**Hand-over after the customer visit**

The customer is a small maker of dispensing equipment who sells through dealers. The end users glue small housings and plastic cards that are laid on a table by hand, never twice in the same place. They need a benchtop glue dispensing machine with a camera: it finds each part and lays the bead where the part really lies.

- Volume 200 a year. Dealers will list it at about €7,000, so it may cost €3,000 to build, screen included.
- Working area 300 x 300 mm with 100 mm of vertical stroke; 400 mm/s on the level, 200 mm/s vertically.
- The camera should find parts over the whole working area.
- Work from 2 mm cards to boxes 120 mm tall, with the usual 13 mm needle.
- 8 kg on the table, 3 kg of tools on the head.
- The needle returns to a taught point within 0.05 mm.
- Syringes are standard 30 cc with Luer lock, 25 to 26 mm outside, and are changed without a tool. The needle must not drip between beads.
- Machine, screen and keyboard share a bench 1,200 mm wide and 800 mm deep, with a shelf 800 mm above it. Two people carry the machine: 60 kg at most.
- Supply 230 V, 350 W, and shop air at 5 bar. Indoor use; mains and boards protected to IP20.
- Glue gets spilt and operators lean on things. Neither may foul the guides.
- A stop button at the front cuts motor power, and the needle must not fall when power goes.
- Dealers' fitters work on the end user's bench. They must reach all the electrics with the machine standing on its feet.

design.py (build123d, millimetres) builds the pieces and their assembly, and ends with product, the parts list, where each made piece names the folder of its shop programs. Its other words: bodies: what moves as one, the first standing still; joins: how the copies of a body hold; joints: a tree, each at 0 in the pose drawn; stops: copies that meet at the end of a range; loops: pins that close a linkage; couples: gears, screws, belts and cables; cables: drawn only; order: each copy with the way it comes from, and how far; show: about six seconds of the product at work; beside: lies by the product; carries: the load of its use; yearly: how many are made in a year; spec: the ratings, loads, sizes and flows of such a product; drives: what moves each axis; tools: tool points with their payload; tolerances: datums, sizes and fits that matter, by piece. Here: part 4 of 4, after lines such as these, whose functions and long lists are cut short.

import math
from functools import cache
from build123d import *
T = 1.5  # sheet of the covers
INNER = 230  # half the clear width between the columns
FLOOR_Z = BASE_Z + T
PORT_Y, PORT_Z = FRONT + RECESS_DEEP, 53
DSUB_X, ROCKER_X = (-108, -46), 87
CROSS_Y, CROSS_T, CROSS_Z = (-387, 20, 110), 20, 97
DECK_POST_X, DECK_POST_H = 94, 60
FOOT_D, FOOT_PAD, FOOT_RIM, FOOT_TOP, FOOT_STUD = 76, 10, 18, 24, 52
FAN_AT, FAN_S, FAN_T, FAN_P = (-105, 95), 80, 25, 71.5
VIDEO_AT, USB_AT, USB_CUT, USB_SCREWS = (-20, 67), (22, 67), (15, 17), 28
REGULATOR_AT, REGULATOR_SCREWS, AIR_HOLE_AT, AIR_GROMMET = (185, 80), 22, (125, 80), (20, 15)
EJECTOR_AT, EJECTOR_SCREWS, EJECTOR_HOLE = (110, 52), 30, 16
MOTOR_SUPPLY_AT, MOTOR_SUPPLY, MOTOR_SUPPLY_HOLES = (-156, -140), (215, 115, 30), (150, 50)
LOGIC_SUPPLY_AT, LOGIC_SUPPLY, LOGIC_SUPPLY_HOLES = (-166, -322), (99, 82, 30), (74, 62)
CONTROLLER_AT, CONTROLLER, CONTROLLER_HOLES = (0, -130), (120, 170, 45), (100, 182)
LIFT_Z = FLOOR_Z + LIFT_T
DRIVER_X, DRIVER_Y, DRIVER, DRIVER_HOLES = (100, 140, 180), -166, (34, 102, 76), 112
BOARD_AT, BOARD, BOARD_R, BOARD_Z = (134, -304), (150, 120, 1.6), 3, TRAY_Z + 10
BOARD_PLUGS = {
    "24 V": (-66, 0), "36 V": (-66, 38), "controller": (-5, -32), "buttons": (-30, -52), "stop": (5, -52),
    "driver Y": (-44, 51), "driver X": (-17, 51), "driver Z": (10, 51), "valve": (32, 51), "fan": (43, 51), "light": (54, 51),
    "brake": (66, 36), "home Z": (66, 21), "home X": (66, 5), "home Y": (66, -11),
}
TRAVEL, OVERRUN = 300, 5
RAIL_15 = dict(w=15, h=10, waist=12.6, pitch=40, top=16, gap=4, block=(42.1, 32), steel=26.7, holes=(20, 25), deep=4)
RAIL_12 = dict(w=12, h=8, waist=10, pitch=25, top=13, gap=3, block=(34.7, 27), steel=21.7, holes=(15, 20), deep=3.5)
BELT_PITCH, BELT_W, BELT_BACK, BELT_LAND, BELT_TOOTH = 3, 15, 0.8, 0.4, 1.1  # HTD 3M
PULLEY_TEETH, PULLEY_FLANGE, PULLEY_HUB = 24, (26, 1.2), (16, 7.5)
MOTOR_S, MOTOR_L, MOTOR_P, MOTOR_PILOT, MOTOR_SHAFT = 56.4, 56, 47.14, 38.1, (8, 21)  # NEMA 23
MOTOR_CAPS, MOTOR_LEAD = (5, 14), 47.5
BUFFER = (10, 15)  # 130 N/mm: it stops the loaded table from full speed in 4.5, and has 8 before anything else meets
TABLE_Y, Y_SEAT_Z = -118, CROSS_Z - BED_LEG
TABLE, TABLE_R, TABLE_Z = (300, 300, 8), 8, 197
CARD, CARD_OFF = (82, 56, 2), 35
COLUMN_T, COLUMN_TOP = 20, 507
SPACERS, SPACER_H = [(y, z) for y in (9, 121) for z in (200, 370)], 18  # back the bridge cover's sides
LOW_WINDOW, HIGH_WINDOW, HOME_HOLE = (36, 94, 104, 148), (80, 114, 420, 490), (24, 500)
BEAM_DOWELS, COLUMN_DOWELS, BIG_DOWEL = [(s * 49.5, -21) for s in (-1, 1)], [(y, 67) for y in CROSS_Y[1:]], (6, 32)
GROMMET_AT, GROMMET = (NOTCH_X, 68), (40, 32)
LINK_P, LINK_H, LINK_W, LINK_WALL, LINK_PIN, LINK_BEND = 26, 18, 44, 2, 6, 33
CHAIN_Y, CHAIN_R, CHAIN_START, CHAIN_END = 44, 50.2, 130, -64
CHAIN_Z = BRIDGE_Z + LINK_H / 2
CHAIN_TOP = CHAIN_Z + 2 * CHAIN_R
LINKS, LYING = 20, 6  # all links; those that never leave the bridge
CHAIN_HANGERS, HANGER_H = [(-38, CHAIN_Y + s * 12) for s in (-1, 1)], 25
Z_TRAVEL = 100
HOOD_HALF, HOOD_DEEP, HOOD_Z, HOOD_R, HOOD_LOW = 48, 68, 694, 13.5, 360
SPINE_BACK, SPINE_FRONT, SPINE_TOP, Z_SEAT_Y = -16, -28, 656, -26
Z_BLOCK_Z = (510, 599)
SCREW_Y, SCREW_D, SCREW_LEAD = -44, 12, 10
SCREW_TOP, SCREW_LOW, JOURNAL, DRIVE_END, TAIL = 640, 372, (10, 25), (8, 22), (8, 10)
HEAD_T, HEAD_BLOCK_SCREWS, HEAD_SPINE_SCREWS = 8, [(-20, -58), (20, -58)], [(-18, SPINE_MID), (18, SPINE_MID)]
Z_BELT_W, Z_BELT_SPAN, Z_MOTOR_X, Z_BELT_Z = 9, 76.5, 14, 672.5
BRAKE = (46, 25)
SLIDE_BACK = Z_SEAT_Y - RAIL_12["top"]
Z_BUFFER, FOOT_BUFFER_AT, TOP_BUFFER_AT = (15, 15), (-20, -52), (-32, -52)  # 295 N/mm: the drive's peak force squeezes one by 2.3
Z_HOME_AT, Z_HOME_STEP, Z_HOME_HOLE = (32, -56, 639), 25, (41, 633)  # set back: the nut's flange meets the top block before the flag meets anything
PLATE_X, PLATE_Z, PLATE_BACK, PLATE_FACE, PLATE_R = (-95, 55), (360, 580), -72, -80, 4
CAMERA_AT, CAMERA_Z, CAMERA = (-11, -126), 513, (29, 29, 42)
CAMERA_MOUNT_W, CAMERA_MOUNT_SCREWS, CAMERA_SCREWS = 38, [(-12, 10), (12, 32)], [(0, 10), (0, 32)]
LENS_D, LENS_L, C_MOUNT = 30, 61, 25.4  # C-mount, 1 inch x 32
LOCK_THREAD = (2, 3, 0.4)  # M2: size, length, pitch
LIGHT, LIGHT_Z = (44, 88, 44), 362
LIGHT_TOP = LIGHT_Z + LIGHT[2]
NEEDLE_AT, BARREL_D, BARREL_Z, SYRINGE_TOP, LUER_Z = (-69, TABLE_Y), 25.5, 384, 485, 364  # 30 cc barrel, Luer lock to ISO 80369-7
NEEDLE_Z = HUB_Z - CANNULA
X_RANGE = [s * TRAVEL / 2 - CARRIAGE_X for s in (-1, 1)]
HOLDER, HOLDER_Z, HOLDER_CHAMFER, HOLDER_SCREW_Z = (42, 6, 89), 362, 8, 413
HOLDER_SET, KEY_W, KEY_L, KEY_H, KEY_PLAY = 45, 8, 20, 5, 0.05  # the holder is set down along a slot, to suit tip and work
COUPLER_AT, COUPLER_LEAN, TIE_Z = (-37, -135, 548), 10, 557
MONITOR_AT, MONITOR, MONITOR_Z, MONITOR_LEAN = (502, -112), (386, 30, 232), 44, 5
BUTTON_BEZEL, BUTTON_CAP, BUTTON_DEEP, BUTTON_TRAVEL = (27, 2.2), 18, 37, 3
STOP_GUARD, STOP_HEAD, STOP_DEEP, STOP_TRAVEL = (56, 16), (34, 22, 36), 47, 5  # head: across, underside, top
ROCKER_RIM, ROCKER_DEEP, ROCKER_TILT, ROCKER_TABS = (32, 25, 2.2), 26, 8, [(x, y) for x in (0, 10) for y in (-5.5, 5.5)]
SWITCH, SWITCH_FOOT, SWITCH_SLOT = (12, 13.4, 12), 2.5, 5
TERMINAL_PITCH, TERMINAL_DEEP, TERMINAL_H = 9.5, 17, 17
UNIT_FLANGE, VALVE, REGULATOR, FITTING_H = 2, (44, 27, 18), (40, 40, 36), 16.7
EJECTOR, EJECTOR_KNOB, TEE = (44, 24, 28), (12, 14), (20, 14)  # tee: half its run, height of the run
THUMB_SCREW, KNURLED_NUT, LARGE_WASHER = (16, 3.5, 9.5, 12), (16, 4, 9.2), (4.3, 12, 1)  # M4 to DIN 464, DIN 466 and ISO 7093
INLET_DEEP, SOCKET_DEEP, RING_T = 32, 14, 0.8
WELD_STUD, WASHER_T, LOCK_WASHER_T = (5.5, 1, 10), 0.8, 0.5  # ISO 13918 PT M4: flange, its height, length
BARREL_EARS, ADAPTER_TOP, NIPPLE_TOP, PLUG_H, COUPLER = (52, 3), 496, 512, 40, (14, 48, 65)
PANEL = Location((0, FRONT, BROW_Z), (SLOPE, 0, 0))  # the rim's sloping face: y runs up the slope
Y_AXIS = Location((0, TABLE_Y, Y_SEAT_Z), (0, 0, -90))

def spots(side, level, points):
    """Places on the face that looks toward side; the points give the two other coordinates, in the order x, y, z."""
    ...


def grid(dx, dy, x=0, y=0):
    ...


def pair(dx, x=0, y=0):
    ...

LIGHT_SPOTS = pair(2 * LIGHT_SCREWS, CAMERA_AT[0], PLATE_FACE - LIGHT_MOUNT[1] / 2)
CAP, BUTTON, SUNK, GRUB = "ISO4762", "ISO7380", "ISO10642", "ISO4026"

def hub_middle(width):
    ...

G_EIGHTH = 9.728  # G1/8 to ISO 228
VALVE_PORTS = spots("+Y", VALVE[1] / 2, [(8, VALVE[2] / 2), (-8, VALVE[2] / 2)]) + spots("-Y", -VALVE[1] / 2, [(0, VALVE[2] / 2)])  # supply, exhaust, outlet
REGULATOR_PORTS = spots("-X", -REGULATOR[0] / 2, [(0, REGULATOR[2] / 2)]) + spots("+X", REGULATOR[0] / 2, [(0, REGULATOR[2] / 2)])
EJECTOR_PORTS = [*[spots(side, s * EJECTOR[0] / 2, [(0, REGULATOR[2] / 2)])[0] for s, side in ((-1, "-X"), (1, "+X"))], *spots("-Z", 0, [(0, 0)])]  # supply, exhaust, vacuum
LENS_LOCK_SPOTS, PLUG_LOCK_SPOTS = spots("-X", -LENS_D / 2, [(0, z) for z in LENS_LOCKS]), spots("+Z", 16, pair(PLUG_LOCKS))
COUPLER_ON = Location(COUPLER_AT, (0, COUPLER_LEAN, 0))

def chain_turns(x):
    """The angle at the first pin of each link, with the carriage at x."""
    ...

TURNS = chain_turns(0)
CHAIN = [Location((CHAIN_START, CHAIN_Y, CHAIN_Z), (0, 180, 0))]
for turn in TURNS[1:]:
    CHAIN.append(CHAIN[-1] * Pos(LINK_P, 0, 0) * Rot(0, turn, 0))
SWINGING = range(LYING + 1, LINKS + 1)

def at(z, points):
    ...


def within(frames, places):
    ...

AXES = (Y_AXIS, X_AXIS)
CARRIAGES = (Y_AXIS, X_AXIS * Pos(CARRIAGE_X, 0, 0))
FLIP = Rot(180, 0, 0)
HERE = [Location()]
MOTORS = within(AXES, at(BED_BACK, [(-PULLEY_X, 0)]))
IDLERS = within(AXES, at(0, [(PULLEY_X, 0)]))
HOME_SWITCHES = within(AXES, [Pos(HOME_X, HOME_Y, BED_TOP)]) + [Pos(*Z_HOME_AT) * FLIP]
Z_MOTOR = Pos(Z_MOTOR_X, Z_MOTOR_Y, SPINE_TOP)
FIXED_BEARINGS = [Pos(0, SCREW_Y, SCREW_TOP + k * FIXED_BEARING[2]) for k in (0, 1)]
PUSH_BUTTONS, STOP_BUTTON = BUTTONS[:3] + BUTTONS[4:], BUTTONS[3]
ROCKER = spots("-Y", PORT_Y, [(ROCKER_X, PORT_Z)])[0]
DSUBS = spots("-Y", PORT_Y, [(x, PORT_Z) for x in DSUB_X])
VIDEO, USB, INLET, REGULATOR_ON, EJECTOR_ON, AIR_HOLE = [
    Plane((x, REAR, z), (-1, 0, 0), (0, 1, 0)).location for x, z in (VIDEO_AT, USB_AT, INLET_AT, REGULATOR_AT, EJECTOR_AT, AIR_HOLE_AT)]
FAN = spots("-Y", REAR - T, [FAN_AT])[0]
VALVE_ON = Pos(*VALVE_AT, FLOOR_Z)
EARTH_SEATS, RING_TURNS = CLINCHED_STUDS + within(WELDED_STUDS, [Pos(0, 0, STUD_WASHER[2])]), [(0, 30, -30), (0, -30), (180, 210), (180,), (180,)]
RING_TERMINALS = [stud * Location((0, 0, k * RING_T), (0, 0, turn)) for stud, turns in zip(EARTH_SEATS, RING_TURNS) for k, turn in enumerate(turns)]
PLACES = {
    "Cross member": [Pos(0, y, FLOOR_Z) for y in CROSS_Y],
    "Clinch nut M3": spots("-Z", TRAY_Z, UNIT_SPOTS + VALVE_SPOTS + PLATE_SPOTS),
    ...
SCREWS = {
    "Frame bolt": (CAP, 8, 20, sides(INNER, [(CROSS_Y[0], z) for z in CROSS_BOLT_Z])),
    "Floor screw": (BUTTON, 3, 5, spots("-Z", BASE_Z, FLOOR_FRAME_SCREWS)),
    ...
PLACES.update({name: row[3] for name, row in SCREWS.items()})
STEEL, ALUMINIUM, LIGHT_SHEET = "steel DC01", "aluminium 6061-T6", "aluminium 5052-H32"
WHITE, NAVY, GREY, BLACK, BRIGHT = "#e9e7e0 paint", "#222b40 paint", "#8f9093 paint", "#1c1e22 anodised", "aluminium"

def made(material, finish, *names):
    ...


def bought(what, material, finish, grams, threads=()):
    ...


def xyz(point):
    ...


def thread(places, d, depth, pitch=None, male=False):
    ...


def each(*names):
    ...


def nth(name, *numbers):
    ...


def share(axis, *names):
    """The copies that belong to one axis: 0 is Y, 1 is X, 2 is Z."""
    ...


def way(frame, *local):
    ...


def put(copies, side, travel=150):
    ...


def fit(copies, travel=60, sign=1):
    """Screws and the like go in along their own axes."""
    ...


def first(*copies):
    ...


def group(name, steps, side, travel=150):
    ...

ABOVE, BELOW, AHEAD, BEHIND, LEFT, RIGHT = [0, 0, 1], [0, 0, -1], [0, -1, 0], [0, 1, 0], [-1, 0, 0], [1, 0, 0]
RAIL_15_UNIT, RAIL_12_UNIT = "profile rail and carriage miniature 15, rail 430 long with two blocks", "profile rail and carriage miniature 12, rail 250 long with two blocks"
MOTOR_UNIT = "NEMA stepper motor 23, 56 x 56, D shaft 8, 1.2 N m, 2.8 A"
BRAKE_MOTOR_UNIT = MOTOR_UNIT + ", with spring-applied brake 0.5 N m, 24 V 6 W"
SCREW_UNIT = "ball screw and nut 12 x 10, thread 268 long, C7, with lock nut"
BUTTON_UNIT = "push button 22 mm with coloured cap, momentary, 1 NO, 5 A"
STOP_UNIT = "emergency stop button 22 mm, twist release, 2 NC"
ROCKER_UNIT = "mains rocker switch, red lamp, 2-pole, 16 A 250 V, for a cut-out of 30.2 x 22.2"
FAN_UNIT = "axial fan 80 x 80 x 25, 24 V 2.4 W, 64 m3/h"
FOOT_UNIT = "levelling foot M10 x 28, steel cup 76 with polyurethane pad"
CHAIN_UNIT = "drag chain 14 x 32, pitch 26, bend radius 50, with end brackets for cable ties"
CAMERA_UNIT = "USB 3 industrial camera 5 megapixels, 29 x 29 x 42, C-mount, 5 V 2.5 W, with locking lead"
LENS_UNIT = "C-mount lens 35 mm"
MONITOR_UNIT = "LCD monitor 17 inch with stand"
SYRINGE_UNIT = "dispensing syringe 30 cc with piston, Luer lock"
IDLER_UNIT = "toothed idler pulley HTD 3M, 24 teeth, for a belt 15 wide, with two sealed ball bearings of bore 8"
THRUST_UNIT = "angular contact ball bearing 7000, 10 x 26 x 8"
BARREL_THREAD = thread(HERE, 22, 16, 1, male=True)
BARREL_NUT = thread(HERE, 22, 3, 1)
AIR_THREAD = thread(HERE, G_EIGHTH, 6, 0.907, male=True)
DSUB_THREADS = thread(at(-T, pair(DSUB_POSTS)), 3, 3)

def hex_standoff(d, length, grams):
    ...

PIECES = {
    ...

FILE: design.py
    **made(ALUMINIUM, BLACK, "Table", "Table riser", "Carriage", "X carriage", "Carriage arm", "Camera mount", "Cover post"),
    **made(ALUMINIUM, BRIGHT, "Cross member", "Belt anchor", "Idler slider", "Jack block", "End stop", "Z spine", "Top block", "Foot block", "Head plate",
           "Z slide", "Tool plate", "Light mount", "Syringe holder", "Syringe clamp", "Syringe seat"),
    **made("free-cutting steel 11SMnPb30", "blackened steel", "Idler pin"),
    **made("FR4", "#1d6b3a plastic", "Interface board"),
    **{name: {"bought": f"{standard} M{d}x{length}", **({"finish": "stainless steel"} if standard in (BUTTON, SUNK) else {})} for name, (standard, d, length, _) in SCREWS.items()},
    **{name: {"bought": "ISO4032 M4"} for name in ("Earth nut", "Fan nut", "Z motor nut")},
    "Inlet nut": {"bought": "ISO4032 M3"},
    "Foot nut": {"bought": "ISO4032 M10"},
    **{name: {"bought": "ISO7089 M4"} for name in ("Z motor washer", "Supply washer")},
    "Stud washer": {"bought": "ISO7089 M6"},
    "Holder nut": {"bought": "DIN466 M4"},
    "Holder washer": bought("large washer ISO7093 M4, 12 x 1", "steel", "zinc steel", 0.8),
    "Thumb screw": bought("knurled thumb screw M4 x 12, with collar, head 16 x 9.5", "stainless steel 303", "stainless steel", 8.7, thread(HERE, 4, THUMB_SCREW[3], male=True)),
    "Earth washer": bought("toothed lock washer DIN 6797 M4", "spring steel", "zinc steel", 0.1),
    "Weld stud": bought("weld stud M4 x 10, ISO 13918 PT, steel 4.8, copper plated", "mild steel S235", "copper plated steel", 0.9,
                        thread([Pos(0, 0, WELD_STUD[2])], 4, WELD_STUD[2] - 2, male=True)),
    "Bearing shim": bought("shim ring DIN 988, 19 x 26 x 0.5", "steel", "steel", 1),
    "Edge trim": bought("rubber edge trim for 3 mm sheet, 190 long", "rubber", "black rubber", 3),
    "Cover spacer": hex_standoff(4, SPACER_H, 6),
    "Clinch nut M3": {"bought": "CLINCH M3"},
    "Plate nut": {"bought": "CLINCH M3"},
    "Clinch nut M4": {"bought": "CLINCH M4"},
    "Board standoff": {"bought": "STANDOFF M3x10"},
    "Earth stud": {"bought": "STUD M4x16"},
    **{name: {"bought": "ISO2338 4x16"} for name in ("Riser dowel", "Arm dowel", "Block dowel")},
    "Tool dowel": {"bought": "ISO2338 4x12"},
    "Bed dowel": {"bought": "ISO2338 3x12"},
    "Column dowel": {"bought": "ISO2338 6x32"},
    **{name: {"bought": "BEARING 608"} for name in ("Tail inner ring", "Tail outer ring")},
    "Thrust inner ring": bought(THRUST_UNIT, "bearing steel", "steel", 6),
    "Thrust outer ring": bought(THRUST_UNIT, "bearing steel", "steel", 13),
    "Deck standoff": hex_standoff(4, DECK_POST_H, 21),
    "Chain hanger": hex_standoff(3, HANGER_H, 5),
    "Ring terminal": bought("insulated ring terminal M4", "copper", "#d8c020 plastic", 1),
    "Foot pad": bought(FOOT_UNIT, "polyurethane", "#e0772a plastic", 54),
    "Foot cup": bought(FOOT_UNIT, "steel", "zinc steel", 130, thread([Pos(0, 0, FOOT_STUD)], 10, FOOT_STUD - FOOT_TOP, male=True)),
    **{name: bought(f"polyurethane buffer {d} x {length}, 90 Shore A, with stud M4", "polyurethane", "black rubber", grams, thread(HERE, 4, 8, male=True))
       for name, (d, length), grams in (("Buffer", BUFFER, 3), ("Z buffer", Z_BUFFER, 5))},
    "Grease plug": bought("closed rubber grommet for a 20 mm hole, 1.5 mm panel", "rubber", "black rubber", 3),
    "Small grommet": bought("rubber grommet for a 20 mm hole, 20 x 15, 1.5 mm panel", "rubber", "black rubber", 2),
    "Hood grommet": bought("rubber grommet for a 32 mm hole, 32 x 25, 1.5 mm panel", "rubber", "black rubber", 4),
    "Bridge grommet": bought("rubber grommet for a 40 mm hole, 40 x 32, 1.5 mm panel", "rubber", "black rubber", 5),
    "Rail 15": bought(RAIL_15_UNIT, "bearing steel", "steel", 456),
    "Ball block 15": bought(RAIL_15_UNIT, "bearing steel", "steel", 59, thread(at(RAIL_15["top"], grid(*RAIL_15["holes"])), 3, RAIL_15["deep"])),
    "Rail 12": bought(RAIL_12_UNIT, "bearing steel", "steel", 163),
    "Ball block 12": bought(RAIL_12_UNIT, "bearing steel", "steel", 34, thread(at(RAIL_12["top"], grid(*RAIL_12["holes"])), 3, RAIL_12["deep"])),
    "Stepper motor": bought(MOTOR_UNIT, "steel", "blackened steel", 500),
    "Stepper rotor": bought(MOTOR_UNIT, "steel", "steel", 200),
    "Brake motor": bought(BRAKE_MOTOR_UNIT, "steel", "blackened steel", 700),
    "Brake motor rotor": bought(BRAKE_MOTOR_UNIT, "steel", "steel", 230),
    **{name: bought(f"timing pulley HTD 3M, 24 teeth, bore 8, for a belt {w} wide", "aluminium", "aluminium", grams,
                    thread(spots("+X", PULLEY_HUB[0] / 2, [(0, hub_middle(w))]) + spots("+Y", PULLEY_HUB[0] / 2, [(0, hub_middle(w))]), 4, 4))
       for name, w, grams in (("Pulley", BELT_W, 18), ("Z pulley", Z_BELT_W, 14))},
    "Idler": bought(IDLER_UNIT, "aluminium", "aluminium", 8),
    "Idler outer ring": bought(IDLER_UNIT, "bearing steel", "steel", 5.4),
    "Idler inner ring": bought(IDLER_UNIT, "bearing steel", "steel", 2.6),
    "Belt": {**bought("timing belt HTD 3M, 15 wide, endless, 864 long", "rubber", "black rubber", 32), "flexible": True},
    "Z belt": {**bought("timing belt HTD 3M, 9 wide, endless, 225 long", "rubber", "black rubber", 5), "flexible": True},
    "Ball screw": bought(SCREW_UNIT, "bearing steel", "steel", 250, thread([Pos(0, 0, SCREW_TOP + JOURNAL[1])], 10, 9, 1, male=True)),
    "Ball nut": bought(SCREW_UNIT, "bearing steel", "steel", 130),
    "Lock nut": bought("slotted round lock nut M10x1, 15 wide", "steel", "blackened steel", 6, thread([Pos(0, 0, HEAD_T)], 10, HEAD_T, 1)),
    "Home switch": bought("slotted optical sensor, 5 mm slot, 24 V 20 mA, with lead", "PBT", "black plastic", 4),
    "Chain link": bought(CHAIN_UNIT, "PA6", "black plastic", 6),
    "Chain foot": bought(CHAIN_UNIT, "PA6", "black plastic", 4),
    "Chain head": bought(CHAIN_UNIT, "PA6", "black plastic", 4),
    "Motor supply": bought("switching power supply 36 V 350 W, 9.7 A, in a vented case", "aluminium", "aluminium", 760, thread(spots("-Z", 0, grid(*MOTOR_SUPPLY_HOLES[::-1])), 4, 5)),
    "Logic supply": bought("switching power supply 24 V 50 W, 2.2 A, in a vented case", "aluminium", "aluminium", 230, thread(spots("-Z", 0, grid(*LOGIC_SUPPLY_HOLES[::-1])), 3, 4)),
    "Controller": bought("three-axis vision and motion controller, 24 V 15 W, fanless", "aluminium", "dark grey paint", 750),
    "Stepper driver": bought("stepper driver 20 to 50 V, 4.2 A peak", "aluminium", "black paint", 230),
    "Mains inlet": bought("IEC appliance inlet C14, 10 A, with fuse T 4 A, screwed, 4.8 mm tabs", "PA6", "black plastic", 18),
    "Mains switch": bought(ROCKER_UNIT, "PA66", "black plastic", 12),
    "Mains rocker": bought(ROCKER_UNIT, "PC", "#e8431c plastic", 4),
    "Button body": bought(BUTTON_UNIT, "stainless steel 304", "stainless steel", 29, BARREL_THREAD),
    "Button nut": bought(BUTTON_UNIT, "brass", "nickel", 5, BARREL_NUT),
    "Green button": bought(BUTTON_UNIT, "PC", "#4fc98a plastic", 2),
    "Blue button": bought(BUTTON_UNIT, "PC", "#4f5fd0 plastic", 2),
    "Yellow button": bought(BUTTON_UNIT, "PC", "#e2bb3c plastic", 2),
    "Stop guard": bought("guard collar for a 22 mm stop button", "PA6", "#e8922a plastic", 14),
    "Stop body": bought(STOP_UNIT, "PA6", "black plastic", 14, thread(HERE, 22, 12, 1, male=True)),
    "Stop nut": bought(STOP_UNIT, "PA6", "grey plastic", 2, BARREL_NUT),
    "Stop head": bought(STOP_UNIT, "PA6", "#d22c34 plastic", 9),
    "Stop contacts": bought(STOP_UNIT, "PA6", "grey plastic", 28),
    "Serial socket": bought("D-sub panel socket DE-9", "PBT", "black plastic", 7, DSUB_THREADS),
    "Video socket": bought("D-sub panel socket DE-15", "PBT", "black plastic", 8, DSUB_THREADS),
    "Jack post": bought("D-sub jack post M3 x 5", "brass", "nickel", 1, thread(HERE, 3, 5, male=True)),
    "USB socket": bought("twin USB A panel socket with lead", "PVC", "black plastic", 14, thread(at(-T, pair(USB_SCREWS)), 3, 6)),
    "Fan frame": bought(FAN_UNIT, "PBT", "black plastic", 44),
    "Fan rotor": bought(FAN_UNIT, "PBT", "dark grey plastic", 30),
    "Solenoid valve": bought("pneumatic solenoid valve 3/2, direct-acting, for pressure and vacuum, G1/8, 24 V DC 3 W, closed at rest", "aluminium", "aluminium", 106,
                             thread(VALVE_PORTS, G_EIGHTH, 8, 0.907)),
    "Ejector": bought("vacuum ejector G1/8 with needle valve, nozzle 0.5, 0 to -0.6 bar", "aluminium", "aluminium", 75,
                      thread(EJECTOR_PORTS, G_EIGHTH, 8, 0.907) + thread(spots("-Z", 0, pair(EJECTOR_SCREWS)), 4, 8)),
    "Regulator": bought("air pressure regulator G1/8 with gauge, 0.2 to 6 bar", "aluminium", "dark grey paint", 160,
                        thread(REGULATOR_PORTS, G_EIGHTH, 8, 0.907) + thread(spots("-Z", 0, pair(REGULATOR_SCREWS)), 4, 8)),
    "Fitting 4": bought("push-in pneumatic fitting G1/8, 4 mm tube, straight, 10 bar", "brass", "nickel", 13, AIR_THREAD),
    "Fitting 6": bought("push-in pneumatic fitting G1/8, 6 mm tube, straight, 10 bar", "brass", "nickel", 13, AIR_THREAD),
    "Tee fitting": bought("push-in pneumatic branch tee G1/8, 6 mm tube, 10 bar", "brass", "nickel", 22, AIR_THREAD),
    "Silencer": bought("sintered exhaust silencer G1/8", "brass", "brass", 8, AIR_THREAD),
    "Cable tie": {**bought("nylon cable tie 2.5 x 150", "PA66", "black plastic", 0.4), "flexible": True},
    "Air coupler": bought("quick coupler for 4 mm air tube", "acetal", "#eeeadb plastic", 9),
    "Syringe barrel": bought(SYRINGE_UNIT, "PP", "clear", 16),
    "Syringe piston": bought(SYRINGE_UNIT, "HDPE", "white plastic", 2),
    "Syringe adapter": bought("air adapter for a 30 cc syringe, bayonet, with O-ring", "acetal", "#2f8f66 plastic", 16),
    "Needle": bought("dispensing needle 21 G x 13, Luer lock", "stainless steel 304", "stainless steel", 1),
    "Camera": bought(CAMERA_UNIT, "aluminium", "black paint", 75, thread(spots("+Y", CAMERA[1] / 2, CAMERA_SCREWS), 3, 4) + thread([FLIP], C_MOUNT, 6, 0.794)),
    "Camera plug": bought(CAMERA_UNIT, "PVC", "black plastic", 10, thread(PLUG_LOCK_SPOTS, *LOCK_THREAD)),
    "Plug lock screw": bought(CAMERA_UNIT, "brass", "nickel", 0.7, thread(HERE, *LOCK_THREAD, male=True)),
    "Lens": bought(LENS_UNIT, "aluminium", "black paint", 85, thread([FLIP], C_MOUNT, 4, 0.794, male=True) + thread(LENS_LOCK_SPOTS, *LOCK_THREAD)),
    "Lens ring": bought(LENS_UNIT, "aluminium", "aluminium", 1),
    "Lens lock screw": bought(LENS_UNIT, "steel", "blackened steel", 0.5, thread(HERE, *LOCK_THREAD, male=True)),
    "Coaxial light": bought("coaxial LED light 30 x 30, 24 V 3 W", "aluminium", "#2b2a2e paint", 190,
                            thread(at(LIGHT[2], [(x - CAMERA_AT[0], y - PLATE_FACE) for x, y in LIGHT_SPOTS]), 3, 5) + thread(spots("-Y", -LIGHT[1], [(0, LIGHT[2] - 6)]), 4, 7)),
    "Monitor": bought(MONITOR_UNIT, "ABS", "#2c2e2e plastic", 1500),
    "Monitor screen": bought(MONITOR_UNIT, "glass", "#e2e4f6 plastic", 400),
    "Monitor stand": bought(MONITOR_UNIT, "ABS", "#2c2e2e plastic", 450),
    "Keyboard": bought("cordless keyboard", "ABS", "#23262c plastic", 400),
    "Mouse": bought("cordless mouse", "ABS", "#23262c plastic", 85),
    "Card": {**bought("plastic card 82 x 56", "ABS", "white plastic", 10), "prop": True},
}

ON_CARRIAGE = ("Ball block 15", "Block screw", "Belt anchor", "Anchor screw", "Belt clamp", "Belt clamp screw", "Flag", "Flag screw")
BUTTON_CAPS = {"start": "Green button-1", "reset": "Blue button-1", "pause": "Yellow button-1", "purge": "Green button-2"}
# The belts stand with the link that carries their wheels, and the chain's first links, which never lift, with the frame
BODIES = {
    "frame": ["Floor-1"],
    "table": share(0, *ON_CARRIAGE) + each("Carriage", "Table", "Table screw", "Table riser", "Riser screw", "Riser dowel", "Card"),
    "carriage": share(1, *ON_CARRIAGE) + share(2, "Home switch", "Switch screw") + ["Hood grommet-1"] + each(
        "X carriage", "Carriage arm", "Arm screw", "Arm dowel", "Z spine", "Spine screw", "Rail 12", "Z rail screw", "Top block", "Foot block", "Bearing block bolt", "Block dowel", "Z buffer",
        "Bearing shim", "Thrust outer ring", "Tail outer ring", "Head plate", "Head plate screw", "Brake motor", "Z motor screw", "Z motor washer", "Z motor nut", "Z belt",
        "Chain hanger", "Chain head", "Chain head screw", "Hood", "Left cheek", "Right cheek", "Hood back", "Hood screw", "Hood back screw", "Grease plug"),
    "slide": share(2, "Flag", "Flag screw") + each(
        "Z slide", "Ball block 12", "Slide screw", "Ball nut", "Ball nut screw", "Tool dowel", "Tool plate", "Tool plate screw", "Camera mount", "Camera mount screw", "Camera",
        "Camera screw", "Camera plug", "Plug lock screw", "Lens", "Lens ring", "Lens lock screw", "Light mount", "Light mount screw", "Coaxial light", "Light screw", "Light lid screw",
        "Air coupler", "Cable tie"),
    "holder": each("Syringe holder", "Holder screw", "Holder washer", "Holder nut", "Syringe seat", "Syringe clamp", "Grip screw", "Thumb screw",
                   "Syringe barrel", "Syringe piston", "Syringe adapter", "Needle"),
    **{f"{name} rotor": share(k, "Stepper rotor", "Pulley", "Pulley set screw") for k, name in enumerate("yx")},
    **{f"{name} idler": share(k, "Idler", "Idler outer ring") for k, name in enumerate("yx")},
    "z rotor": ["Brake motor rotor-1", "Z pulley-1", *nth("Z set screw", 1, 2)],
    "z screw": ["Z pulley-2", *nth("Z set screw", 3, 4), *each("Ball screw", "Lock nut", "Thrust inner ring", "Tail inner ring")],
    **{f"link {k}": [f"Chain link-{k}"] for k in SWINGING},
    **{f"{name} button": [cap] for name, cap in BUTTON_CAPS.items()},
    "stop button": ["Stop head-1"],
    "rocker": ["Mains rocker-1"],
    "fan": ["Fan rotor-1"],
}


def link_body(k):
    return f"link {k}" if k in SWINGING else "frame"


def joint(name, kind, on, moves, frame, axis=(0, 0, 1), **more):
    return {"name": name, "type": kind, "on": on, "moves": moves, "at": xyz(frame.position), "axis": way(frame, *axis), **more}


JOINTS = [
    joint("y", "slide", "frame", "table", Y_AXIS, (1, 0, 0), range=[-TRAVEL / 2, TRAVEL / 2]),
    joint("x", "slide", "frame", "carriage", CARRIAGES[1], (1, 0, 0), range=X_RANGE),
    joint("z", "slide", "carriage", "slide", Pos(0, SLIDE_BACK, sum(Z_BLOCK_Z) / 2), range=[-Z_TRAVEL, 0]),
    joint("holder", "slide", "slide", "holder", Pos(NEEDLE_AT[0], PLATE_FACE, HOLDER_SCREW_Z), range=[-HOLDER_SET, 0], holds_by=["Holder washer-1", "Tool plate-1"]),
    *[joint(f"{name} rotor", "hinge", "frame", f"{name} rotor", MOTORS[k]) for k, name in enumerate("yx")],
    *[joint(f"{name} idler", "hinge", "frame", f"{name} idler", IDLERS[k]) for k, name in enumerate("yx")],
    joint("z screw", "hinge", "carriage", "z screw", FIXED_BEARINGS[0]),
    joint("z rotor", "hinge", "carriage", "z rotor", Z_MOTOR),
    *[joint(f"link {k}", "hinge", link_body(k - 1), f"link {k}", CHAIN[k - 1], (0, 1, 0), range=[-TURNS[k - 1], LINK_BEND - TURNS[k - 1]], limp=True) for k in SWINGING],
    *[joint(name, "slide", "frame", f"{name} button", place, (0, 0, -1), range=[0, BUTTON_TRAVEL]) for name, place in zip(BUTTON_CAPS, PUSH_BUTTONS)],
    joint("stop", "slide", "frame", "stop button", STOP_BUTTON, (0, 0, -1), range=[0, STOP_TRAVEL]),
    joint("mains", "hinge", "frame", "rocker", PLACES["Mains rocker"][0], (0, -1, 0), range=[0, 2 * ROCKER_TILT]),
    joint("fan", "hinge", "frame", "fan", FAN),
]

COUPLES = [
    *[{"follows": f"{name} rotor", "drive": name, "ratio": -360 / (PULLEY_TEETH * BELT_PITCH), "between": share(k, "Pulley", "Belt anchor"), "belt": f"Belt-{k + 1}"} for k, name in enumerate("yx")],
    *[{"follows": f"{name} idler", "drive": f"{name} rotor", "between": share(k, "Idler", "Pulley"), "belt": f"Belt-{k + 1}"} for k, name in enumerate("yx")],
    {"follows": "z screw", "drive": "z", "ratio": -360 / SCREW_LEAD, "between": ["Ball screw-1", "Ball nut-1"], "unit": True},
    {"follows": "z rotor", "drive": "z screw", "between": ["Z pulley-1", "Z pulley-2"], "belt": "Z belt-1"},
]

DOWELLED = {
    "Bed dowel": ["Y bed-1"], "Riser dowel": ["Carriage-1"], "Column dowel": ["Left column-1", "Right column-1"],
    "Arm dowel": each("Carriage arm"), "Block dowel": ["Foot block-1", "Top block-1"], "Tool dowel": ["Z slide-1"],
}


def dowels(name, piece):
    count, k = len(PLACES[name]) // len(DOWELLED[name]), DOWELLED[name].index(piece)
    return each(name)[k * count:(k + 1) * count]


BEAM_PINS = [copy for piece in DOWELLED["Column dowel"] for copy in dowels("Column dowel", piece)[len(COLUMN_DOWELS):]]


def dowelled(name, piece):
    return [*first(piece), *fit([copy for copy in dowels(name, piece) if copy not in BEAM_PINS])]


JOINS = [
    # TIG: the rim and the hood's cheeks are welded through and dressed flush; the port panel is only stitched, from inside
    ["Rim-1", "Skirt-1", "weld"], ["Port panel-1", "Skirt-1", "weld"], ["Left cheek-1", "Hood-1", "weld"], ["Right cheek-1", "Hood-1", "weld"],
    # Capacitor discharge, before the powder coat; the studs and their washers' seats are masked.
    ["Weld stud-1", "Skirt-1", "weld"], ["Weld stud-2", "Deck-1", "weld"],
    # Self-clinching: the sheet flows into a groove in each shank, which is drawn plain
    *[[copy, "Tray-1", "press"] for copy in each("Clinch nut M3", "Board standoff")],
    *[[copy, "Controller plate-1", "press"] for copy in each("Plate nut")],
    *[[copy, "Floor-1", "press"] for copy in each("Clinch nut M4") + nth("Earth stud", 1, 3)], ["Earth stud-2", "Rear panel-1", "press"],
    # Each dowel is tight in one piece, into which it is pressed on the bench, home or flush, and a sliding fit in the other.
    *[[copy, piece, "press"] for name, pieces in DOWELLED.items() for piece in pieces for copy in dowels(name, piece)],
    # The beam's four are the exception: they are driven into holes reamed through column and beam together, and are tight in both.
    *[[copy, "Beam-1", "press"] for copy in BEAM_PINS],
    ["Tail inner ring-1", "Ball screw-1", "press"],  # a k5 journal, drawn at its nominal size
    ["Mains switch-1", "Port panel-1", "snap"],
    ["Small grommet-1", "Rear panel-1", "snap"], ["Hood grommet-1", "Right cheek-1", "snap"], ["Bridge grommet-1", "Bridge cover-1", "snap"], ["Grease plug-1", "Hood-1", "snap"],
    ["Edge trim-1", "Left frame-1", "snap"], ["Edge trim-2", "Right frame-1", "snap"],
    ["Syringe adapter-1", "Syringe barrel-1", "press"],  # a quarter-turn bayonet under the barrel's ears, sealed by its own O-ring
    ["Needle-1", "Syringe barrel-1", "press"],  # a Luer taper, drawn tight by the lock's thread
    ["Cable tie-1", "Air coupler-1", "tie"], ["Cable tie-1", "Camera plug-1", "tie"],
    *[[copy, "Table-1", "rests"] for copy in each("Card")],
]


def belt_axis(k):
    """What goes on a bed, on the bench."""
    frame, name, own = AXES[k], "yx"[k], lambda *names: share(k, *names)
    up, down, end = way(frame, 0, 0, 1), way(frame, 0, 0, -1), way(frame, 1, 0, 0)
    return [
        *put(own("Rail 15"), up), *fit(own("Rail screw")), *put(own("Ball block 15"), end, 420),
        *group(f"{name} motor", [*first(*own("Stepper motor", "Stepper rotor")), *put(own("Pulley"), up), *fit(own("Pulley set screw"))], down), *fit(own("Motor screw"), 80),
        *group(f"{name} idler wheel", [*first(*own("Idler", "Idler inner ring", "Idler outer ring")), *put(own("Idler pin"), down), *fit(own("Idler cap screw"))], up),
        *put(own("Idler slider"), down), *fit(own("Idler bolt")), *put(own("Jack block"), down), *fit(own("Jack block screw")),
        {"put": own("Belt"), "in_place": "wound"},  # endless, laid over the flanges with the idler slid in
        {"put": own("Belt anchor"), "path": [way(frame, 0, -3, 0), way(frame, 0, 0, 60)]}, *put(own("Belt clamp"), up), *fit(own("Belt clamp screw")),
        *fit(own("Jack screw")), *put(own("Home switch"), up), *fit(own("Switch screw")), *put(own("End stop"), up), *fit(own("End stop screw")), *fit(own("Buffer"), 30),
    ]


def carriage(k, plate):
    own = lambda *names: share(k, *names)
    steps = [*plate, *fit(own("Flag")), *fit(own("Flag screw"))]
    return [*group(f"{'yx'[k]} carriage", steps, way(AXES[k], 0, 0, 1)), *fit(own("Block screw", "Anchor screw"))]


def column(k, side):
    """It goes on from the side, its dowels into the cross members."""
    name, own = DOWELLED["Column dowel"][k], lambda *names: share(k, *names)
    return [*group(f"column {k + 1}", dowelled("Column dowel", name), side), *fit(own("Column bolt", "Cover spacer"))]


def foot(k):
    return [{"group": f"foot {k}", "steps": [*first(f"Foot pad-{k}", f"Foot cup-{k}"), *put([f"Foot nut-{k}"], ABOVE)]}, *put([f"@foot {k}"], BELOW)]


def earth(k):
    """The rings, washer and nut of one earth stud, one after the other."""
    start = sum(map(len, RING_TURNS[:k - 1]))
    copies = each("Ring terminal")[start:start + len(RING_TURNS[k - 1])] + [f"Earth washer-{k}", f"Earth nut-{k}"]
    return [step for copy in copies for step in fit([copy], 25)]


PANEL_OUT = way(PANEL, 0, 0, 1)
ORDER = [
    # frame
    *first("Right frame-1"), *put(each("Cross member"), LEFT), *put(["Left frame-1"], LEFT), *fit(each("Frame bolt")), *fit(each("Edge trim"), 30),
    *group("floor", [*first("Floor-1"), *fit(each("Clinch nut M4")), *put(nth("Earth stud", 1, 3), BELOW), *earth(1), *earth(3)], BELOW), *fit(each("Floor screw", "Floor rear screw")),
    *[step for k in range(1, 5) for step in foot(k)],
    *[{"put": [f"Foot nut-{k}"], "path": [[0, 0, 25], [s * 60, 0, 0]]} for k, s in ((5, -1), (6, 1))],
    # Y axis
    *group("y axis", [
        *dowelled("Bed dowel", "Y bed-1"), *belt_axis(0), *put(each("Cover post"), ABOVE), *fit(each("Post screw")),
        *put(["Deck bearer-1"], LEFT), *put(["Deck bearer-2"], RIGHT), *fit(each("Bearer screw")),
        *carriage(0, dowelled("Riser dowel", "Carriage-1")), *fit(each("Table riser")), *fit(each("Riser screw")),
    ], ABOVE), *fit(each("Bed bolt")), *fit(each("Deck standoff")),
    # bridge
    *column(0, LEFT), *group("x axis", [*first("Beam-1"), *belt_axis(1), *carriage(1, first("X carriage-1"))], RIGHT), *fit(share(0, "Beam bolt")),
    *column(1, RIGHT), *fit(share(1, "Beam bolt")),
    *fit(BEAM_PINS),  # after X has been squared to Y, the bolts tightened and the holes reamed
    *put(["Front plate-1"], ABOVE, 520), *fit(each("Front plate screw")),
    *put(["Bridge cover-1"], BEHIND, 200), *fit(each("Cover top screw", "Cover toe screw")), *put(["Bridge grommet-1"], ABOVE),
    # Z unit: built on the bench, and hung on the carriage by two dowels and four screws
    *[step for k, arm in enumerate(each("Carriage arm"), 1) for step in group(f"arm {k}", dowelled("Arm dowel", arm), BEHIND)[:1]],
    *group("z drive", [
        *dowelled("Tool dowel", "Z slide-1"), *fit(share(2, "Flag")), *fit(share(2, "Flag screw")),
        *group("ball screw", [*first("Ball screw-1", "Ball nut-1"), *put(each("Tail inner ring", "Tail outer ring"), BELOW)], ABOVE, 320), *fit(each("Ball nut screw")),
        *group("foot block", [*dowelled("Block dowel", "Foot block-1"), *fit(["Z buffer-1"])], BELOW),
        *group("top block", [*dowelled("Block dowel", "Top block-1"), *fit(["Z buffer-2", "Home switch-3"]), *fit(share(2, "Switch screw"))], ABOVE),
        *put(["Bearing shim-1"], ABOVE), *[step for k in (1, 2) for step in put([f"Thrust inner ring-{k}", f"Thrust outer ring-{k}"], ABOVE)], *put(["Lock nut-1"], ABOVE),
    ], AHEAD)[:1],
    *group("z motor", [*first("Brake motor-1", "Brake motor rotor-1"), *put(["Z pulley-1"], ABOVE), *fit(nth("Z set screw", 1, 2))], BELOW)[:1],
    *group("z unit", [
        *first("Z spine-1"), *put(["@arm 1"], BEHIND), *put(["@arm 2"], BEHIND), *fit(each("Spine screw")),
        *put(each("Rail 12"), AHEAD), *fit(each("Z rail screw")), *put(each("Ball block 12"), ABOVE, 200), *put(["@z drive"], AHEAD), *fit(each("Slide screw", "Bearing block bolt")),
        *group("head", [
            *first("Head plate-1"), *put(["@z motor"], BELOW), *fit(each("Z motor screw"), 100), *fit(each("Z motor washer")), *fit(each("Z motor nut")),
            *put(each("Chain hanger"), BELOW), *put(["Chain head-1"], BELOW), *fit(each("Chain head screw")),
        ], ABOVE), *fit(each("Head plate screw")), *put(["Z pulley-2"], ABOVE), *fit(nth("Z set screw", 3, 4)),
        {"put": ["Z belt-1"], "in_place": "wound"},  # endless, laid over the flanges with the motor slid in
    ], AHEAD, 200), *fit(each("Arm screw")),
    *put(["Chain foot-1"], ABOVE), *fit(each("Chain foot screw")), *[{"put": [copy], "in_place": "opened"} for copy in each("Chain link")],
    # electrics and air, wired while base, bridge and head are still open
    *group("valve", [*first("Solenoid valve-1"), *fit(["Fitting 4-1", *nth("Fitting 6", 1, 2)])], ABOVE)[:1],
    *group("supplies", [
        *first("Supply plate-1"), *put(each("Motor supply", "Logic supply"), ABOVE), *fit(each("Supply washer")), *fit(each("Motor supply screw", "Logic supply screw")),
    ], ABOVE)[:1],
    *group("controller", [*first("Controller plate-1"), *fit(each("Plate nut")), *put(["Controller-1"], ABOVE), *fit(each("Controller screw"), 100)], ABOVE)[:1],
    *group("tray", [
        *first("Tray-1"), *fit(each("Clinch nut M3")), *put(each("Board standoff"), BELOW), *put(["@valve"], ABOVE),
        *put(["@controller"], ABOVE), *put(["@supplies"], ABOVE), *put(each("Stepper driver", "Interface board"), ABOVE),
        *fit(each("Plate screw", "Unit screw", "Board screw", "Valve screw"), 100),
    ], BELOW), *fit(each("Tray screw")),
    *group("rear panel", [
        *first("Rear panel-1"), *put(["Earth stud-2"], BEHIND), *earth(2),
        *fit(["Mains inlet-1", "Small grommet-1"]), *fit(each("Inlet screw")), *fit(each("Inlet nut")),
        *put(["Video socket-1", "USB socket-1"], AHEAD), *fit(each("Jack post")[4:] + each("USB screw")),
        *put(["Fan frame-1", "Fan rotor-1"], AHEAD), *fit(each("Fan screw")),
        *[{"put": [f"Fan nut-{k}"], "path": [[0, -8, 0], [x, 0, z]]} for k, (x, z) in enumerate(grid(40, 40), 1)],
        *group("regulator", [*first("Regulator-1"), *fit(["Tee fitting-1", "Fitting 6-3"])], BEHIND), *fit(each("Regulator screw")),
        *group("ejector", [*first("Ejector-1"), *fit(["Silencer-1", *nth("Fitting 6", 4, 5)])], BEHIND), *fit(each("Ejector screw")),
    ], BEHIND), *fit(each("Rear panel screw")),
    # covers; for service, shell and deck come off the same way, with the machine on its feet
    *group("deck", [
        *first("Deck-1"), *fit(["Weld stud-2"], 25), *fit(["Stud washer-2"], 25), *earth(5),
        *[step for k, cap in enumerate(BUTTON_CAPS.values(), 1) for step in put([f"Button body-{k}", cap], PANEL_OUT)],
        *fit(["Stop guard-1"]), *put(["Stop body-1", "Stop head-1"], PANEL_OUT), *fit(each("Button nut", "Stop nut"), sign=-1), *fit(["Stop contacts-1"], sign=-1),
    ], AHEAD, 650), *fit(each("Deck screw", "Deck post screw")),
    *group("shell", [
        *first("Skirt-1"), *fit(["Weld stud-1"]), *put(["Rim-1"], ABOVE), *put(["Port panel-1"], BEHIND), *fit(["Stud washer-1"], 25), *earth(4), *put(["Mains switch-1", "Mains rocker-1"], AHEAD),
        *put(each("Serial socket"), BEHIND), *fit(each("Jack post")[:4]),
    ], AHEAD, 500), *fit(each("Shell screw")),
    *put(["Back plate-1"], BEHIND), *fit(each("Back plate screw")),
    *group("hood", [*first("Hood-1"), *put(["Left cheek-1"], LEFT), *put(["Right cheek-1"], RIGHT), *fit(["Grease plug-1"])], AHEAD, 200), *fit(each("Hood screw")), *fit(["Hood grommet-1"]),
    *put(["Hood back-1"], BEHIND), *fit(each("Hood back screw")),
    # tools
    *group("camera", [*first(*each("Camera", "Camera plug", "Plug lock screw")), *put(["Camera mount-1"], BEHIND), *fit(each("Camera screw"))], AHEAD)[:1],
    *group("light", [*first("Coaxial light-1"), *fit(each("Light lid screw")), *put(["Light mount-1"], ABOVE), *fit(each("Light screw"))], AHEAD)[:1],
    *group("holder", [*first("Syringe holder-1"), *fit(each("Holder screw")), *put(["Syringe seat-1", "Syringe clamp-1"], AHEAD), *fit(each("Grip screw"))], AHEAD)[:1],
    *group("tools", [
        *first("Tool plate-1"), *put(["@camera"], AHEAD), *fit(each("Camera mount screw")),
        *put(["@light"], AHEAD), *fit(each("Light mount screw")), *put(["@holder"], AHEAD), *fit(["Holder washer-1"]), *fit(["Holder nut-1"]),
    ], AHEAD), *fit(each("Tool plate screw")), {"put": each("Lens", "Lens ring", "Lens lock screw"), "path": [[0, 0, -8], [0, -80, 0]]},
    *group("syringe", [
        *first("Syringe barrel-1", "Syringe piston-1"), *put(["Needle-1"], BELOW),
        {"put": ["Syringe adapter-1"], "turn": {"at": [*NEEDLE_AT, SYRINGE_TOP], "axis": ABOVE, "angle": 90}, "from": ABOVE, "travel": 40},
    ], ABOVE, 300), *fit(["Thumb screw-1"], 30), *put(["Air coupler-1"], AHEAD), {"put": ["Cable tie-1"], "in_place": "tied"},
    # table, and what stands beside
    *put(["Y cover-1"], ABOVE, 60), *fit(each("Y cover screw")), *put(["Table-1"], ABOVE, 60), *fit(each("Table screw")), *put(each("Card"), ABOVE, 40),
    *put(each("Monitor", "Monitor screen", "Monitor stand"), ABOVE, 300), *put(each("Keyboard", "Mouse"), ABOVE),
]


def bent(d, *corners, body="frame"):
    """Straight runs between the corners, joined by bends of a little over three diameters' radius."""
    points = [Vector(corner) for corner in corners]
    ways = [(b - a).normalized() for a, b in zip(points, points[1:])]
    marks = [(points[0], ways[0])]
    for point, a, b in zip(points[1:], ways, ways[1:]):
        reach = 3.3 * d * math.tan(math.radians(a.get_angle(b)) / 2)
        marks += [(point - a * reach, a), (point + b * reach, b)]
    return [[body, xyz(point), xyz(heading)] for point, heading in [*marks, (points[-1], ways[-1])]]


def cable(d, finish, *corners, body="frame", then=()):
    return {"d": d, "finish": finish, "through": bent(d, *corners, body=body) + list(then)}


def plug(name, z, off=(0, 0)):
    """From a plug of the interface board straight up to z."""
    x, y = (a + b + c for a, b, c in zip(BOARD_AT, BOARD_PLUGS[name], off))
    return [(x, y, BOARD_Z + BOARD[2]), (x, y, z)]


def lane(name, x, z):
    """From a plug of the board up to a lane under the deck."""
    start = plug(name, 80)
    return [*start, (x, start[0][1], z)]

def terminal(supply, k, z, off=0):
    """From a supply's terminal straight up to z; from the left they are live, neutral, earth, minus and plus."""
    (x, y), length, middle, side = (MOTOR_SUPPLY_AT, MOTOR_SUPPLY[0], 4, -1) if supply == 36 else (LOGIC_SUPPLY_AT, LOGIC_SUPPLY[0], 2, 1)
    x, y = x + (k - middle) * TERMINAL_PITCH, y + side * (length - TERMINAL_DEEP) / 2 + off
    return [(x, y, LIFT_Z + TERMINAL_H + 2.5), (x, y, z)]


def driver(k, y, z):
    return [(DRIVER_X[k], DRIVER_Y + y, FLOOR_Z + DRIVER[2]), (DRIVER_X[k], DRIVER_Y + y, z)]


def point(frame, *local):
    return tuple((frame * Pos(*local)).position)


def to_head(d, finish, y, z, start, end, then=()):
    """Through the right column, the bridge and the chain, in the lane y, entering the column at z."""
    off, (x, middle) = y - 42, GROMMET_AT
    low, high, up = sum(LOW_WINDOW[:2]) / 2 + off, sum(HIGH_WINDOW[:2]) / 2 + off, middle + 0.95 * off
    rising = [(start[-1][0], low, z), (DUCT_X, low, z), (DUCT_X, low, 170), (DUCT_X, high, 370), (DUCT_X, high, 440), (x + 8, high, 440)]
    bridge = [(x, up, 489), (x, up, CHAIN_Z + 10), (CHAIN_START + 8, y, CHAIN_Z), (CHAIN_START - 3, y, CHAIN_Z)]
    links = [[link_body(k), xyz(point(link, LINK_P / 2, y - CHAIN_Y, 0)), way(link, 1, 0, 0)] for k, link in enumerate(CHAIN, 1)]
    return cable(d, finish, *start, *rising, *bridge, then=[*links, *bent(d, (CHAIN_END, y, CHAIN_TOP), *end, body="carriage"), *then])


def arch(inset, y, *end):
    """The slack loop from the housing's right cheek to the tools."""
    return [["carriage", [135 - inset, y - 50, 632], [0, -0.5, 0.87]], ["slide", [72, y - 90, 677 - inset], [-0.91, -0.41, 0]], *[["slide", *mark] for mark in end]]


RUBBER, AIR, EARTH = "black rubber", "#d8dde0 plastic", "#7fb52b plastic"
DUCT_X, DROP_X, AISLE_Y = INNER + COLUMN_T + 9.5, -22, CROSS_Y[0] - 17
MOTOR_LEADS = [point(MOTORS[0], 0, MOTOR_S / 2, -MOTOR_LEAD), point(MOTORS[1], -MOTOR_S / 2, 0, -MOTOR_LEAD), point(Z_MOTOR, -MOTOR_S / 2, 0, -MOTOR_LEAD)]
HOME_LEADS = [point(switch, -SWITCH[0] / 4, 0.5, 1.7) for switch in HOME_SWITCHES]
CONTROLLER_FRONT, CONTROLLER_REAR, CONTROLLER_SIDE = CONTROLLER_AT[1] - CONTROLLER[1] / 2, CONTROLLER_AT[1] + CONTROLLER[1] / 2, CONTROLLER[0] / 2
VALVE_IN, VALVE_VENT, VALVE_OUT = within([VALVE_ON], VALVE_PORTS)
EJECTOR_IN, EJECTOR_VACUUM = within([EJECTOR_ON], EJECTOR_PORTS[::2])
TEE_ON = PLACES["Tee fitting"][0]
LEAN = way(COUPLER_ON, 0, 0, -1)


def mains(k, finish):
    """Live or neutral: from the inlet to the switch, from there to the logic supply, and on to the motor supply."""
    x, y, z = point(INLET, 7 - 14 * k, 3, -INLET_DEEP)
    (x1, y1, z1), (x2, _, _) = [point(ROCKER, *tab, -ROCKER_DEEP) for tab in ROCKER_TABS[k::2]]
    fed = terminal(24, k, z - 10, -1.5)
    return [
        cable(2.5, finish, (x, y, z), (x, y1 + 14, z), (x, y1 + 14, z1), (x1, y1 + 14, z1), (x1, y1, z1)),
        cable(2.5, finish, *fed, (fed[0][0], y1 + 24, z - 10), (fed[0][0], y1 + 24, z1), (x2, y1 + 24, z1), (x2, y1, z1)),
        cable(2.5, finish, *terminal(24, k, 72, 1.5), *terminal(36, k, 72)[::-1]),
    ]


def ring(k, reach):
    """From the barrel of a ring terminal straight out."""
    return [point(RING_TERMINALS[k], x, 0, 2.2) for x in (18, reach)]


def button_lead(name, place, depth, z, off=0):
    start, down = point(place, 0, -5 * (name == "stop"), -depth), plug(name, z, (off, 0))
    knee = point(place, 0, -5 * (name == "stop"), -depth - 12)
    return cable(3, RUBBER, start, knee, *([] if name == "stop" else [(start[0], knee[1], z), (down[0][0], knee[1], z)]), (down[0][0], CROSS_Y[0] + 12, z), *down[::-1])


def serial_lead(k, x, *start):
    """To the controller, by a loop that lets the shell come forward."""
    off = 10 * k
    loop = [(start[-1][0], -345 - off), (5 + off, -345 - off), (5 + off, off - 310), (off - 92, off - 310), (off - 92, -255 - off), (x, -255 - off), (x, CONTROLLER_FRONT)]
    return cable(4, "grey plastic", point(DSUBS[k], 0, 0, -SOCKET_DEEP), *[(*p, PORT_Z) for p in [*start, *loop]])


def to_valve(port, *start):
    """A 6 mm tube through the rear cross members."""
    x = port.position.X
    return cable(6, AIR, *start, (x, 45, EJECTOR_AT[1]), (x, 12, EJECTOR_AT[1]), point(port, 0, 0, FITTING_H + 5), point(port, 0, 0, 1.7))


# Supply rails
#   230 V mains: fused inlet (T 4 A), two-pole rocker, both supplies; earth from the inlet to studs of their own on rear panel and floor,
#     and from the floor to shell, deck and each supply; tray and plate are bare under the supplies' cases.
#   36 V, 9.7 A: motor supply; on the interface board a fuse (T 8 A, in a holder), a contact each of K1 and K2, and a soft start (2.5 A for 23 ms);
#     three drivers set to 2.8 A a phase (6 A from the rail at most).
#   24 V, 2.2 A: logic supply, fuse (T 2 A, in a holder); controller 0.63 A, brake 0.25 A, valve 0.13 A, light 0.13 A, fan 0.1 A, relays and sensors 0.1 A.
#   5 V, 0.5 A: the controller's USB 3 port feeds the camera.
# Loads and inputs; plugs of different kinds of load don't fit each other's sockets
#   Y, X and Z motors: drivers 1, 2 and 3, each by a 6 mm cable of four 0.75 mm2 cores; step and direction by a 3 mm cable from the controller;
#     supply, enable and alarm from a six-pole plug of the board, by a 7.5 mm cable of six 0.75 mm2 cores.
#   Z brake, valve and light: switching stages on the interface board, by 3 mm cables. The fan runs from the board's 24 V.
#     The brake opens only while each driver reports that it has its 36 V and no fault; the controller reads this, and both rails that the stop cuts.
#   Home switches Y, X and Z, and the start, reset, pause and purge buttons: plugs of the board, by 3 mm cables, and on to the controller's inputs.
#   Stop button: each NC contact holds a force-guided relay of its own, K1 and K2, and either cuts the 36 V rail and the 24 V of brake and valve.
#     They stay out until the blue button resets them, which it does only if both have dropped; a welded contact bars the reset.
#   Camera: USB 3 lead to the controller.
#   Air: tee, regulator, valve, 4 mm tube through the chain, coupler, syringe adapter. At rest the valve opens the syringe to the ejector, which draws the drop back.
# The leads to the shell have 150 of slack, the mains cores by lying loose across the front; the deck's are unplugged through the frame's side window.
# The leads are tied to both end brackets of the chain and along the frame; these ties and the leads' plugs are left out
# The mains cord, the monitor's own cord and the shop's air hose plug in at the rear, and are left out
CABLES = [
    *mains(0, "#7a4a26 plastic"), *mains(1, "#2a5fc0 plastic"),
    cable(2.5, EARTH, point(INLET, 0, 7, -INLET_DEEP), point(INLET, 0, 7, -INLET_DEEP - 12), (-165, 108, 128), (-150, 138, 100), *ring(3, 53)[::-1]),
    cable(2.5, EARTH, *ring(4, 64), *ring(0, 55)[::-1]),
    cable(2.5, EARTH, *ring(6, 35), (115, -446, 40), (115, -446, 62), (160, -446, 62), *ring(7, 45)[::-1]),
    cable(2.5, EARTH, *ring(5, 49), *ring(8, 52)[::-1]),
    cable(2.5, EARTH, *ring(1, 25), (-165, 149, 58), (-157, 126, 62), (-157, 0, 72), *terminal(36, 2, 80)[::-1]),
    cable(2.5, EARTH, *ring(2, 28), (terminal(24, 2, 0)[0][0], 128, 102), *terminal(24, 2, 102)[::-1]),
    *[cable(2.5, finish, *terminal(volts, k, z), (terminal(volts, k, z)[0][0], plug(f"{volts} V", z, (0, off))[0][1], z), *plug(f"{volts} V", z, (0, off))[::-1])
      for volts, k, z, off, finish in ((24, 3, 85, -2, RUBBER), (24, 4, 85, 2, "red plastic"), (36, 4, 92, -4, RUBBER), (36, 7, 92, 4, "red plastic"))],
    cable(6, "grey plastic", (30, CONTROLLER_FRONT, 62), (30, -336, 62), (80, -336, 76), *plug("controller", 76)[::-1]),
    *[cable(7.5, RUBBER, *plug(f"driver {name}", 144), *driver(k, 0, 144)[::-1]) for k, name in enumerate("YXZ")],
    *[cable(3, "grey plastic", *driver(k, y, 128), (CONTROLLER_SIDE + 12, DRIVER_Y + y, 128), (CONTROLLER_SIDE + 12, DRIVER_Y + y, 62), (CONTROLLER_SIDE, DRIVER_Y + y, 62))
      for k, y in enumerate((-39, -32, -25))],
    cable(6, RUBBER, *driver(0, 32, 135), (DRIVER_X[0], 42, 115), (DRIVER_X[0], *MOTOR_LEADS[0][1:]), MOTOR_LEADS[0]),
    cable(6, RUBBER, *driver(1, 32, 138), (DRIVER_X[1], -60, 138), (80, -20, 88), (-90, -20, 88), (-150, -20, 122), (-200, 65, 122), (-DUCT_X, 65, 122), (-DUCT_X, 65, 170),
          (-DUCT_X, MOTOR_LEADS[1][1], 370), (-DUCT_X, *MOTOR_LEADS[1][1:]), MOTOR_LEADS[1]),
    cable(3, RUBBER, *lane("home Y", 221, 150), (221, 92, 150), (75, 92, 150), (75, 114, HOME_LEADS[0][2]), (HOME_LEADS[0][0], 114, HOME_LEADS[0][2]), HOME_LEADS[0]),
    cable(3, RUBBER, *lane("home X", 216, 150), (216, -8, 150), (150, -8, 150), (80, -8, 88), (-90, -8, 88), (-145, -8, 132), (-190, 50, 132), (-DUCT_X, 50, 132), (-DUCT_X, 50, 170),
          (-DUCT_X, HOME_LEADS[1][1], 370), (-DUCT_X, *HOME_LEADS[1][1:]), HOME_LEADS[1]),
    cable(3, RUBBER, *lane("valve", 154, 151), (154, -115, 151), point(VALVE_ON, -47, -30, 116.5), point(VALVE_ON, -47, -30, VALVE[2] - 1)),
    cable(3, RUBBER, *lane("fan", 160, 151), (160, -100, 151), (160, -30, 62), (160, 128, 62), (60, 128, 62), (40, 146, 88), (FAN_AT[0] + FAN_S / 2 - 0.9, 146, 88)),
    *[button_lead("buttons", place, BUTTON_DEEP, z, 5 * k - 7.5) for k, (place, z) in enumerate(zip(PUSH_BUTTONS, (64, 68, 72, 64)))],
    button_lead("stop", STOP_BUTTON, STOP_DEEP, 74),
    serial_lead(0, -40, (DSUB_X[0], AISLE_Y)), serial_lead(1, -15, (DSUB_X[1], AISLE_Y), (-92, AISLE_Y)),
    cable(6, RUBBER, point(VIDEO, 0, 0, -SOCKET_DEEP), (VIDEO_AT[0], CONTROLLER_REAR, VIDEO_AT[1])),
    cable(4, RUBBER, point(USB, 0, 0, -SOCKET_DEEP - 8), (USB_AT[0], CONTROLLER_REAR, USB_AT[1])),
    cable(6, RUBBER, point(VIDEO, 0, 0, 4.5), point(VIDEO, 0, 0, 40), (60, 200, 3), (MONITOR_AT[0] + 70, 200, 3), (MONITOR_AT[0] + 70, 0, 3),
          *[point(PLACES["Monitor"][0], 70, MONITOR[1] + y, 60) for y in (45, 0)]),
    to_valve(VALVE_IN, point(REGULATOR_ON * REGULATOR_PORTS[1], 0, 0, 1.7), point(AIR_HOLE, 0, 0, REGULATOR[2] / 2), point(AIR_HOLE, 0, 0, -65)),
    to_valve(VALVE_VENT, point(EJECTOR_VACUUM, 0, 0, 1.7), point(EJECTOR_VACUUM, 0, 0, 65)),
    cable(6, AIR, point(TEE_ON, -5, 0, TEE[1]), point(TEE_ON, -42, 0, TEE[1]), point(TEE_ON, -42, 0, -20), point(EJECTOR_IN, 0, 0, 28), point(EJECTOR_IN, 0, 0, 1.7)),
    to_head(3, RUBBER, 28.5, 141, lane("home Z", 211, 141),
            [(DROP_X, 28.5, CHAIN_TOP), (DROP_X, -6, CHAIN_TOP), (Z_HOME_HOLE[0], -6, Z_HOME_HOLE[1]), (Z_HOME_HOLE[0], -36, Z_HOME_HOLE[1]),
             point(HOME_SWITCHES[2], -1, -12, 1.8), point(HOME_SWITCHES[2], -1, -SWITCH[1] / 2, 1.8)]),
    to_head(6, RUBBER, 34, 126, driver(2, 32, 134), [(-48, 34, CHAIN_TOP), (-24, *MOTOR_LEADS[2][1:]), MOTOR_LEADS[2]]),
    to_head(5, RUBBER, 40.5, 126, [(40, CONTROLLER_REAR, 60), (40, 2, 60), (90, 2, 60), (125, 2, 126)],
            [(DROP_X, 40.5, CHAIN_TOP), (DROP_X, 40.5, 584), (DROP_X, -5, 588), (HOOD_HALF + 6, -5, 588)], arch(0, 0, [[*CAMERA_AT, CAMERA_Z + CAMERA[2] + PLUG_H], BELOW])),
    to_head(4, AIR, 46, 113, [point(VALVE_OUT, 0, 0, 1.7), point(VALVE_OUT, 0, 0, 34), (152, -92, 113)],
            [(DROP_X, 46, CHAIN_TOP), (DROP_X, 46, 577), (DROP_X, -0.5, 577), (20, -0.5, 583.5), (HOOD_HALF + 6, -0.5, 583.5)], arch(10, 8, [xyz(point(COUPLER_ON, 0, 0, COUPLER[2])), LEAN])),
    to_head(3, RUBBER, 51, 141, lane("brake", 205, 141), [(DROP_X, 51, CHAIN_TOP), (DROP_X, 51, 587), point(Z_MOTOR * Rot(0, 0, 135), BRAKE[0] / 2, 0, 587 - SPINE_TOP)]),
    to_head(3, RUBBER, 55.5, 141, lane("light", 194, 141), [(DROP_X, 55.5, CHAIN_TOP), (DROP_X, 55.5, 570), (DROP_X, -6, 570), (20, -6, 581), (HOOD_HALF + 6, -6, 581)],
            arch(1, -6, [[2, -133, 590], [0.05, -0.25, -0.97]], [[10, -150, 520], [0.03, -0.15, -0.99]], [[6, -160, LIGHT_TOP], BELOW])),
    cable(4, AIR, COUPLER_AT, point(COUPLER_ON, 0, 0, -58), (-60, -150, 490), body="slide",
          then=bent(4, (NEEDLE_AT[0], -150, 510), (NEEDLE_AT[0], -147, 530), (*NEEDLE_AT, 530), (*NEEDLE_AT, NIPPLE_TOP), body="holder")),
]


def cross(start, end, seconds, **others):
    count, steps = math.ceil(abs(end - start) / 14), []
    for n in range(1, count + 1):
        x = start + (end - start) * n / count
        turns = chain_turns(x)
        links = {f"link {k}": round(turns[k - 1] - TURNS[k - 1], 3) for k in SWINGING if k not in (13, 15)}
        steps.append({"move": {"x": round(x, 2), **links, **{name: round(a + (b - a) * n / count, 2) for name, (a, b) in others.items()}}, "seconds": seconds / count, "steady": True})
    return steps


def move(seconds, **joints):
    return {"move": joints, "seconds": seconds}


LOOK_X, LOOK_Y = -CAMERA_AT[0], TABLE_Y - CAMERA_AT[1]
BEAD_X = [-NEEDLE_AT[0] + s * (CARD[0] / 2 - 9) for s in (-1, 1)]
BEAD_Y = [TABLE_Y + CARD_OFF - NEEDLE_AT[1] + s * (CARD[1] / 2 - 8) for s in (-1, 1)]
TIP_SET, TIP_GAP = 40, 0.5
SHOW = [
    move(0.4, holder=-TIP_SET), move(0.2, start=BUTTON_TRAVEL), move(0.2, start=0), *cross(0, LOOK_X, 0.4, y=(0, LOOK_Y - CARD_OFF)), {"light": True, "seconds": 0.2}, move(0.5, y=LOOK_Y + CARD_OFF),
    *cross(LOOK_X, BEAD_X[0], 0.4, y=(LOOK_Y + CARD_OFF, BEAD_Y[0])), move(0.7, z=TABLE_Z + CARD[2] + TIP_GAP + TIP_SET - NEEDLE_Z),
    *cross(*BEAD_X, 0.7), move(0.45, y=BEAD_Y[1]), *cross(*BEAD_X[::-1], 0.7), move(0.45, y=BEAD_Y[0]),
    move(0.7, z=0), *cross(BEAD_X[0], 0, 0.6, y=(BEAD_Y[0], TRAVEL / 2)), move(0.7, y=0),
]

product = {
    "name": "Benchtop vision glue dispenser",
    "yearly": 200,
    "pieces": PIECES,
    "bodies": BODIES,
    "joins": JOINS,
    "joints": JOINTS,
    "stops": [{"joint": "holder", "at": end, "between": ["Syringe holder-1", "Tool plate-1"]} for end in (-HOLDER_SET, 0)],
    "loops": [{"between": [f"link {LINKS}", "carriage"], "at": [CHAIN_END, CHAIN_Y, CHAIN_TOP], "axis": BEHIND}],
    "couples": COUPLES,
    "drives": [
        *[{"joint": name, "by": share(k, "Stepper motor", "Stepper rotor"), "rated": 52, "peak": 105, "speed": 400} for k, name in enumerate("yx")],
        {"joint": "z", "by": ["Brake motor-1", "Brake motor rotor-1"], "rated": 226, "peak": 678, "speed": 200, "brake": True},
    ],
    "tools": [{"on": "Tool plate-1", "at": [*NEEDLE_AT, NEEDLE_Z], "payload_kg": 3}, {"on": "Table-1", "at": [0, TABLE_Y, TABLE_Z], "payload_kg": 8}],
    "carries": [{"on": ["Table-1"], "newtons": 80}],
    "beside": each("Monitor", "Monitor screen", "Monitor stand", "Keyboard", "Mouse"),
    "tolerances": {"together": [["Left column", "Beam"], ["Right column", "Beam"]]},
    "order": ORDER,
    "cables": CABLES,
    "show": SHOW,
    "spec": {"grams": 46000, "volts": 230, "watts": 350, "ip": 20,
             "flows": [{"of": "glue", "bar": 5, "in": [*NEEDLE_AT, BARREL_Z + 20], "out": [*NEEDLE_AT, NEEDLE_Z + 1], "bore": 0.5}]},
}
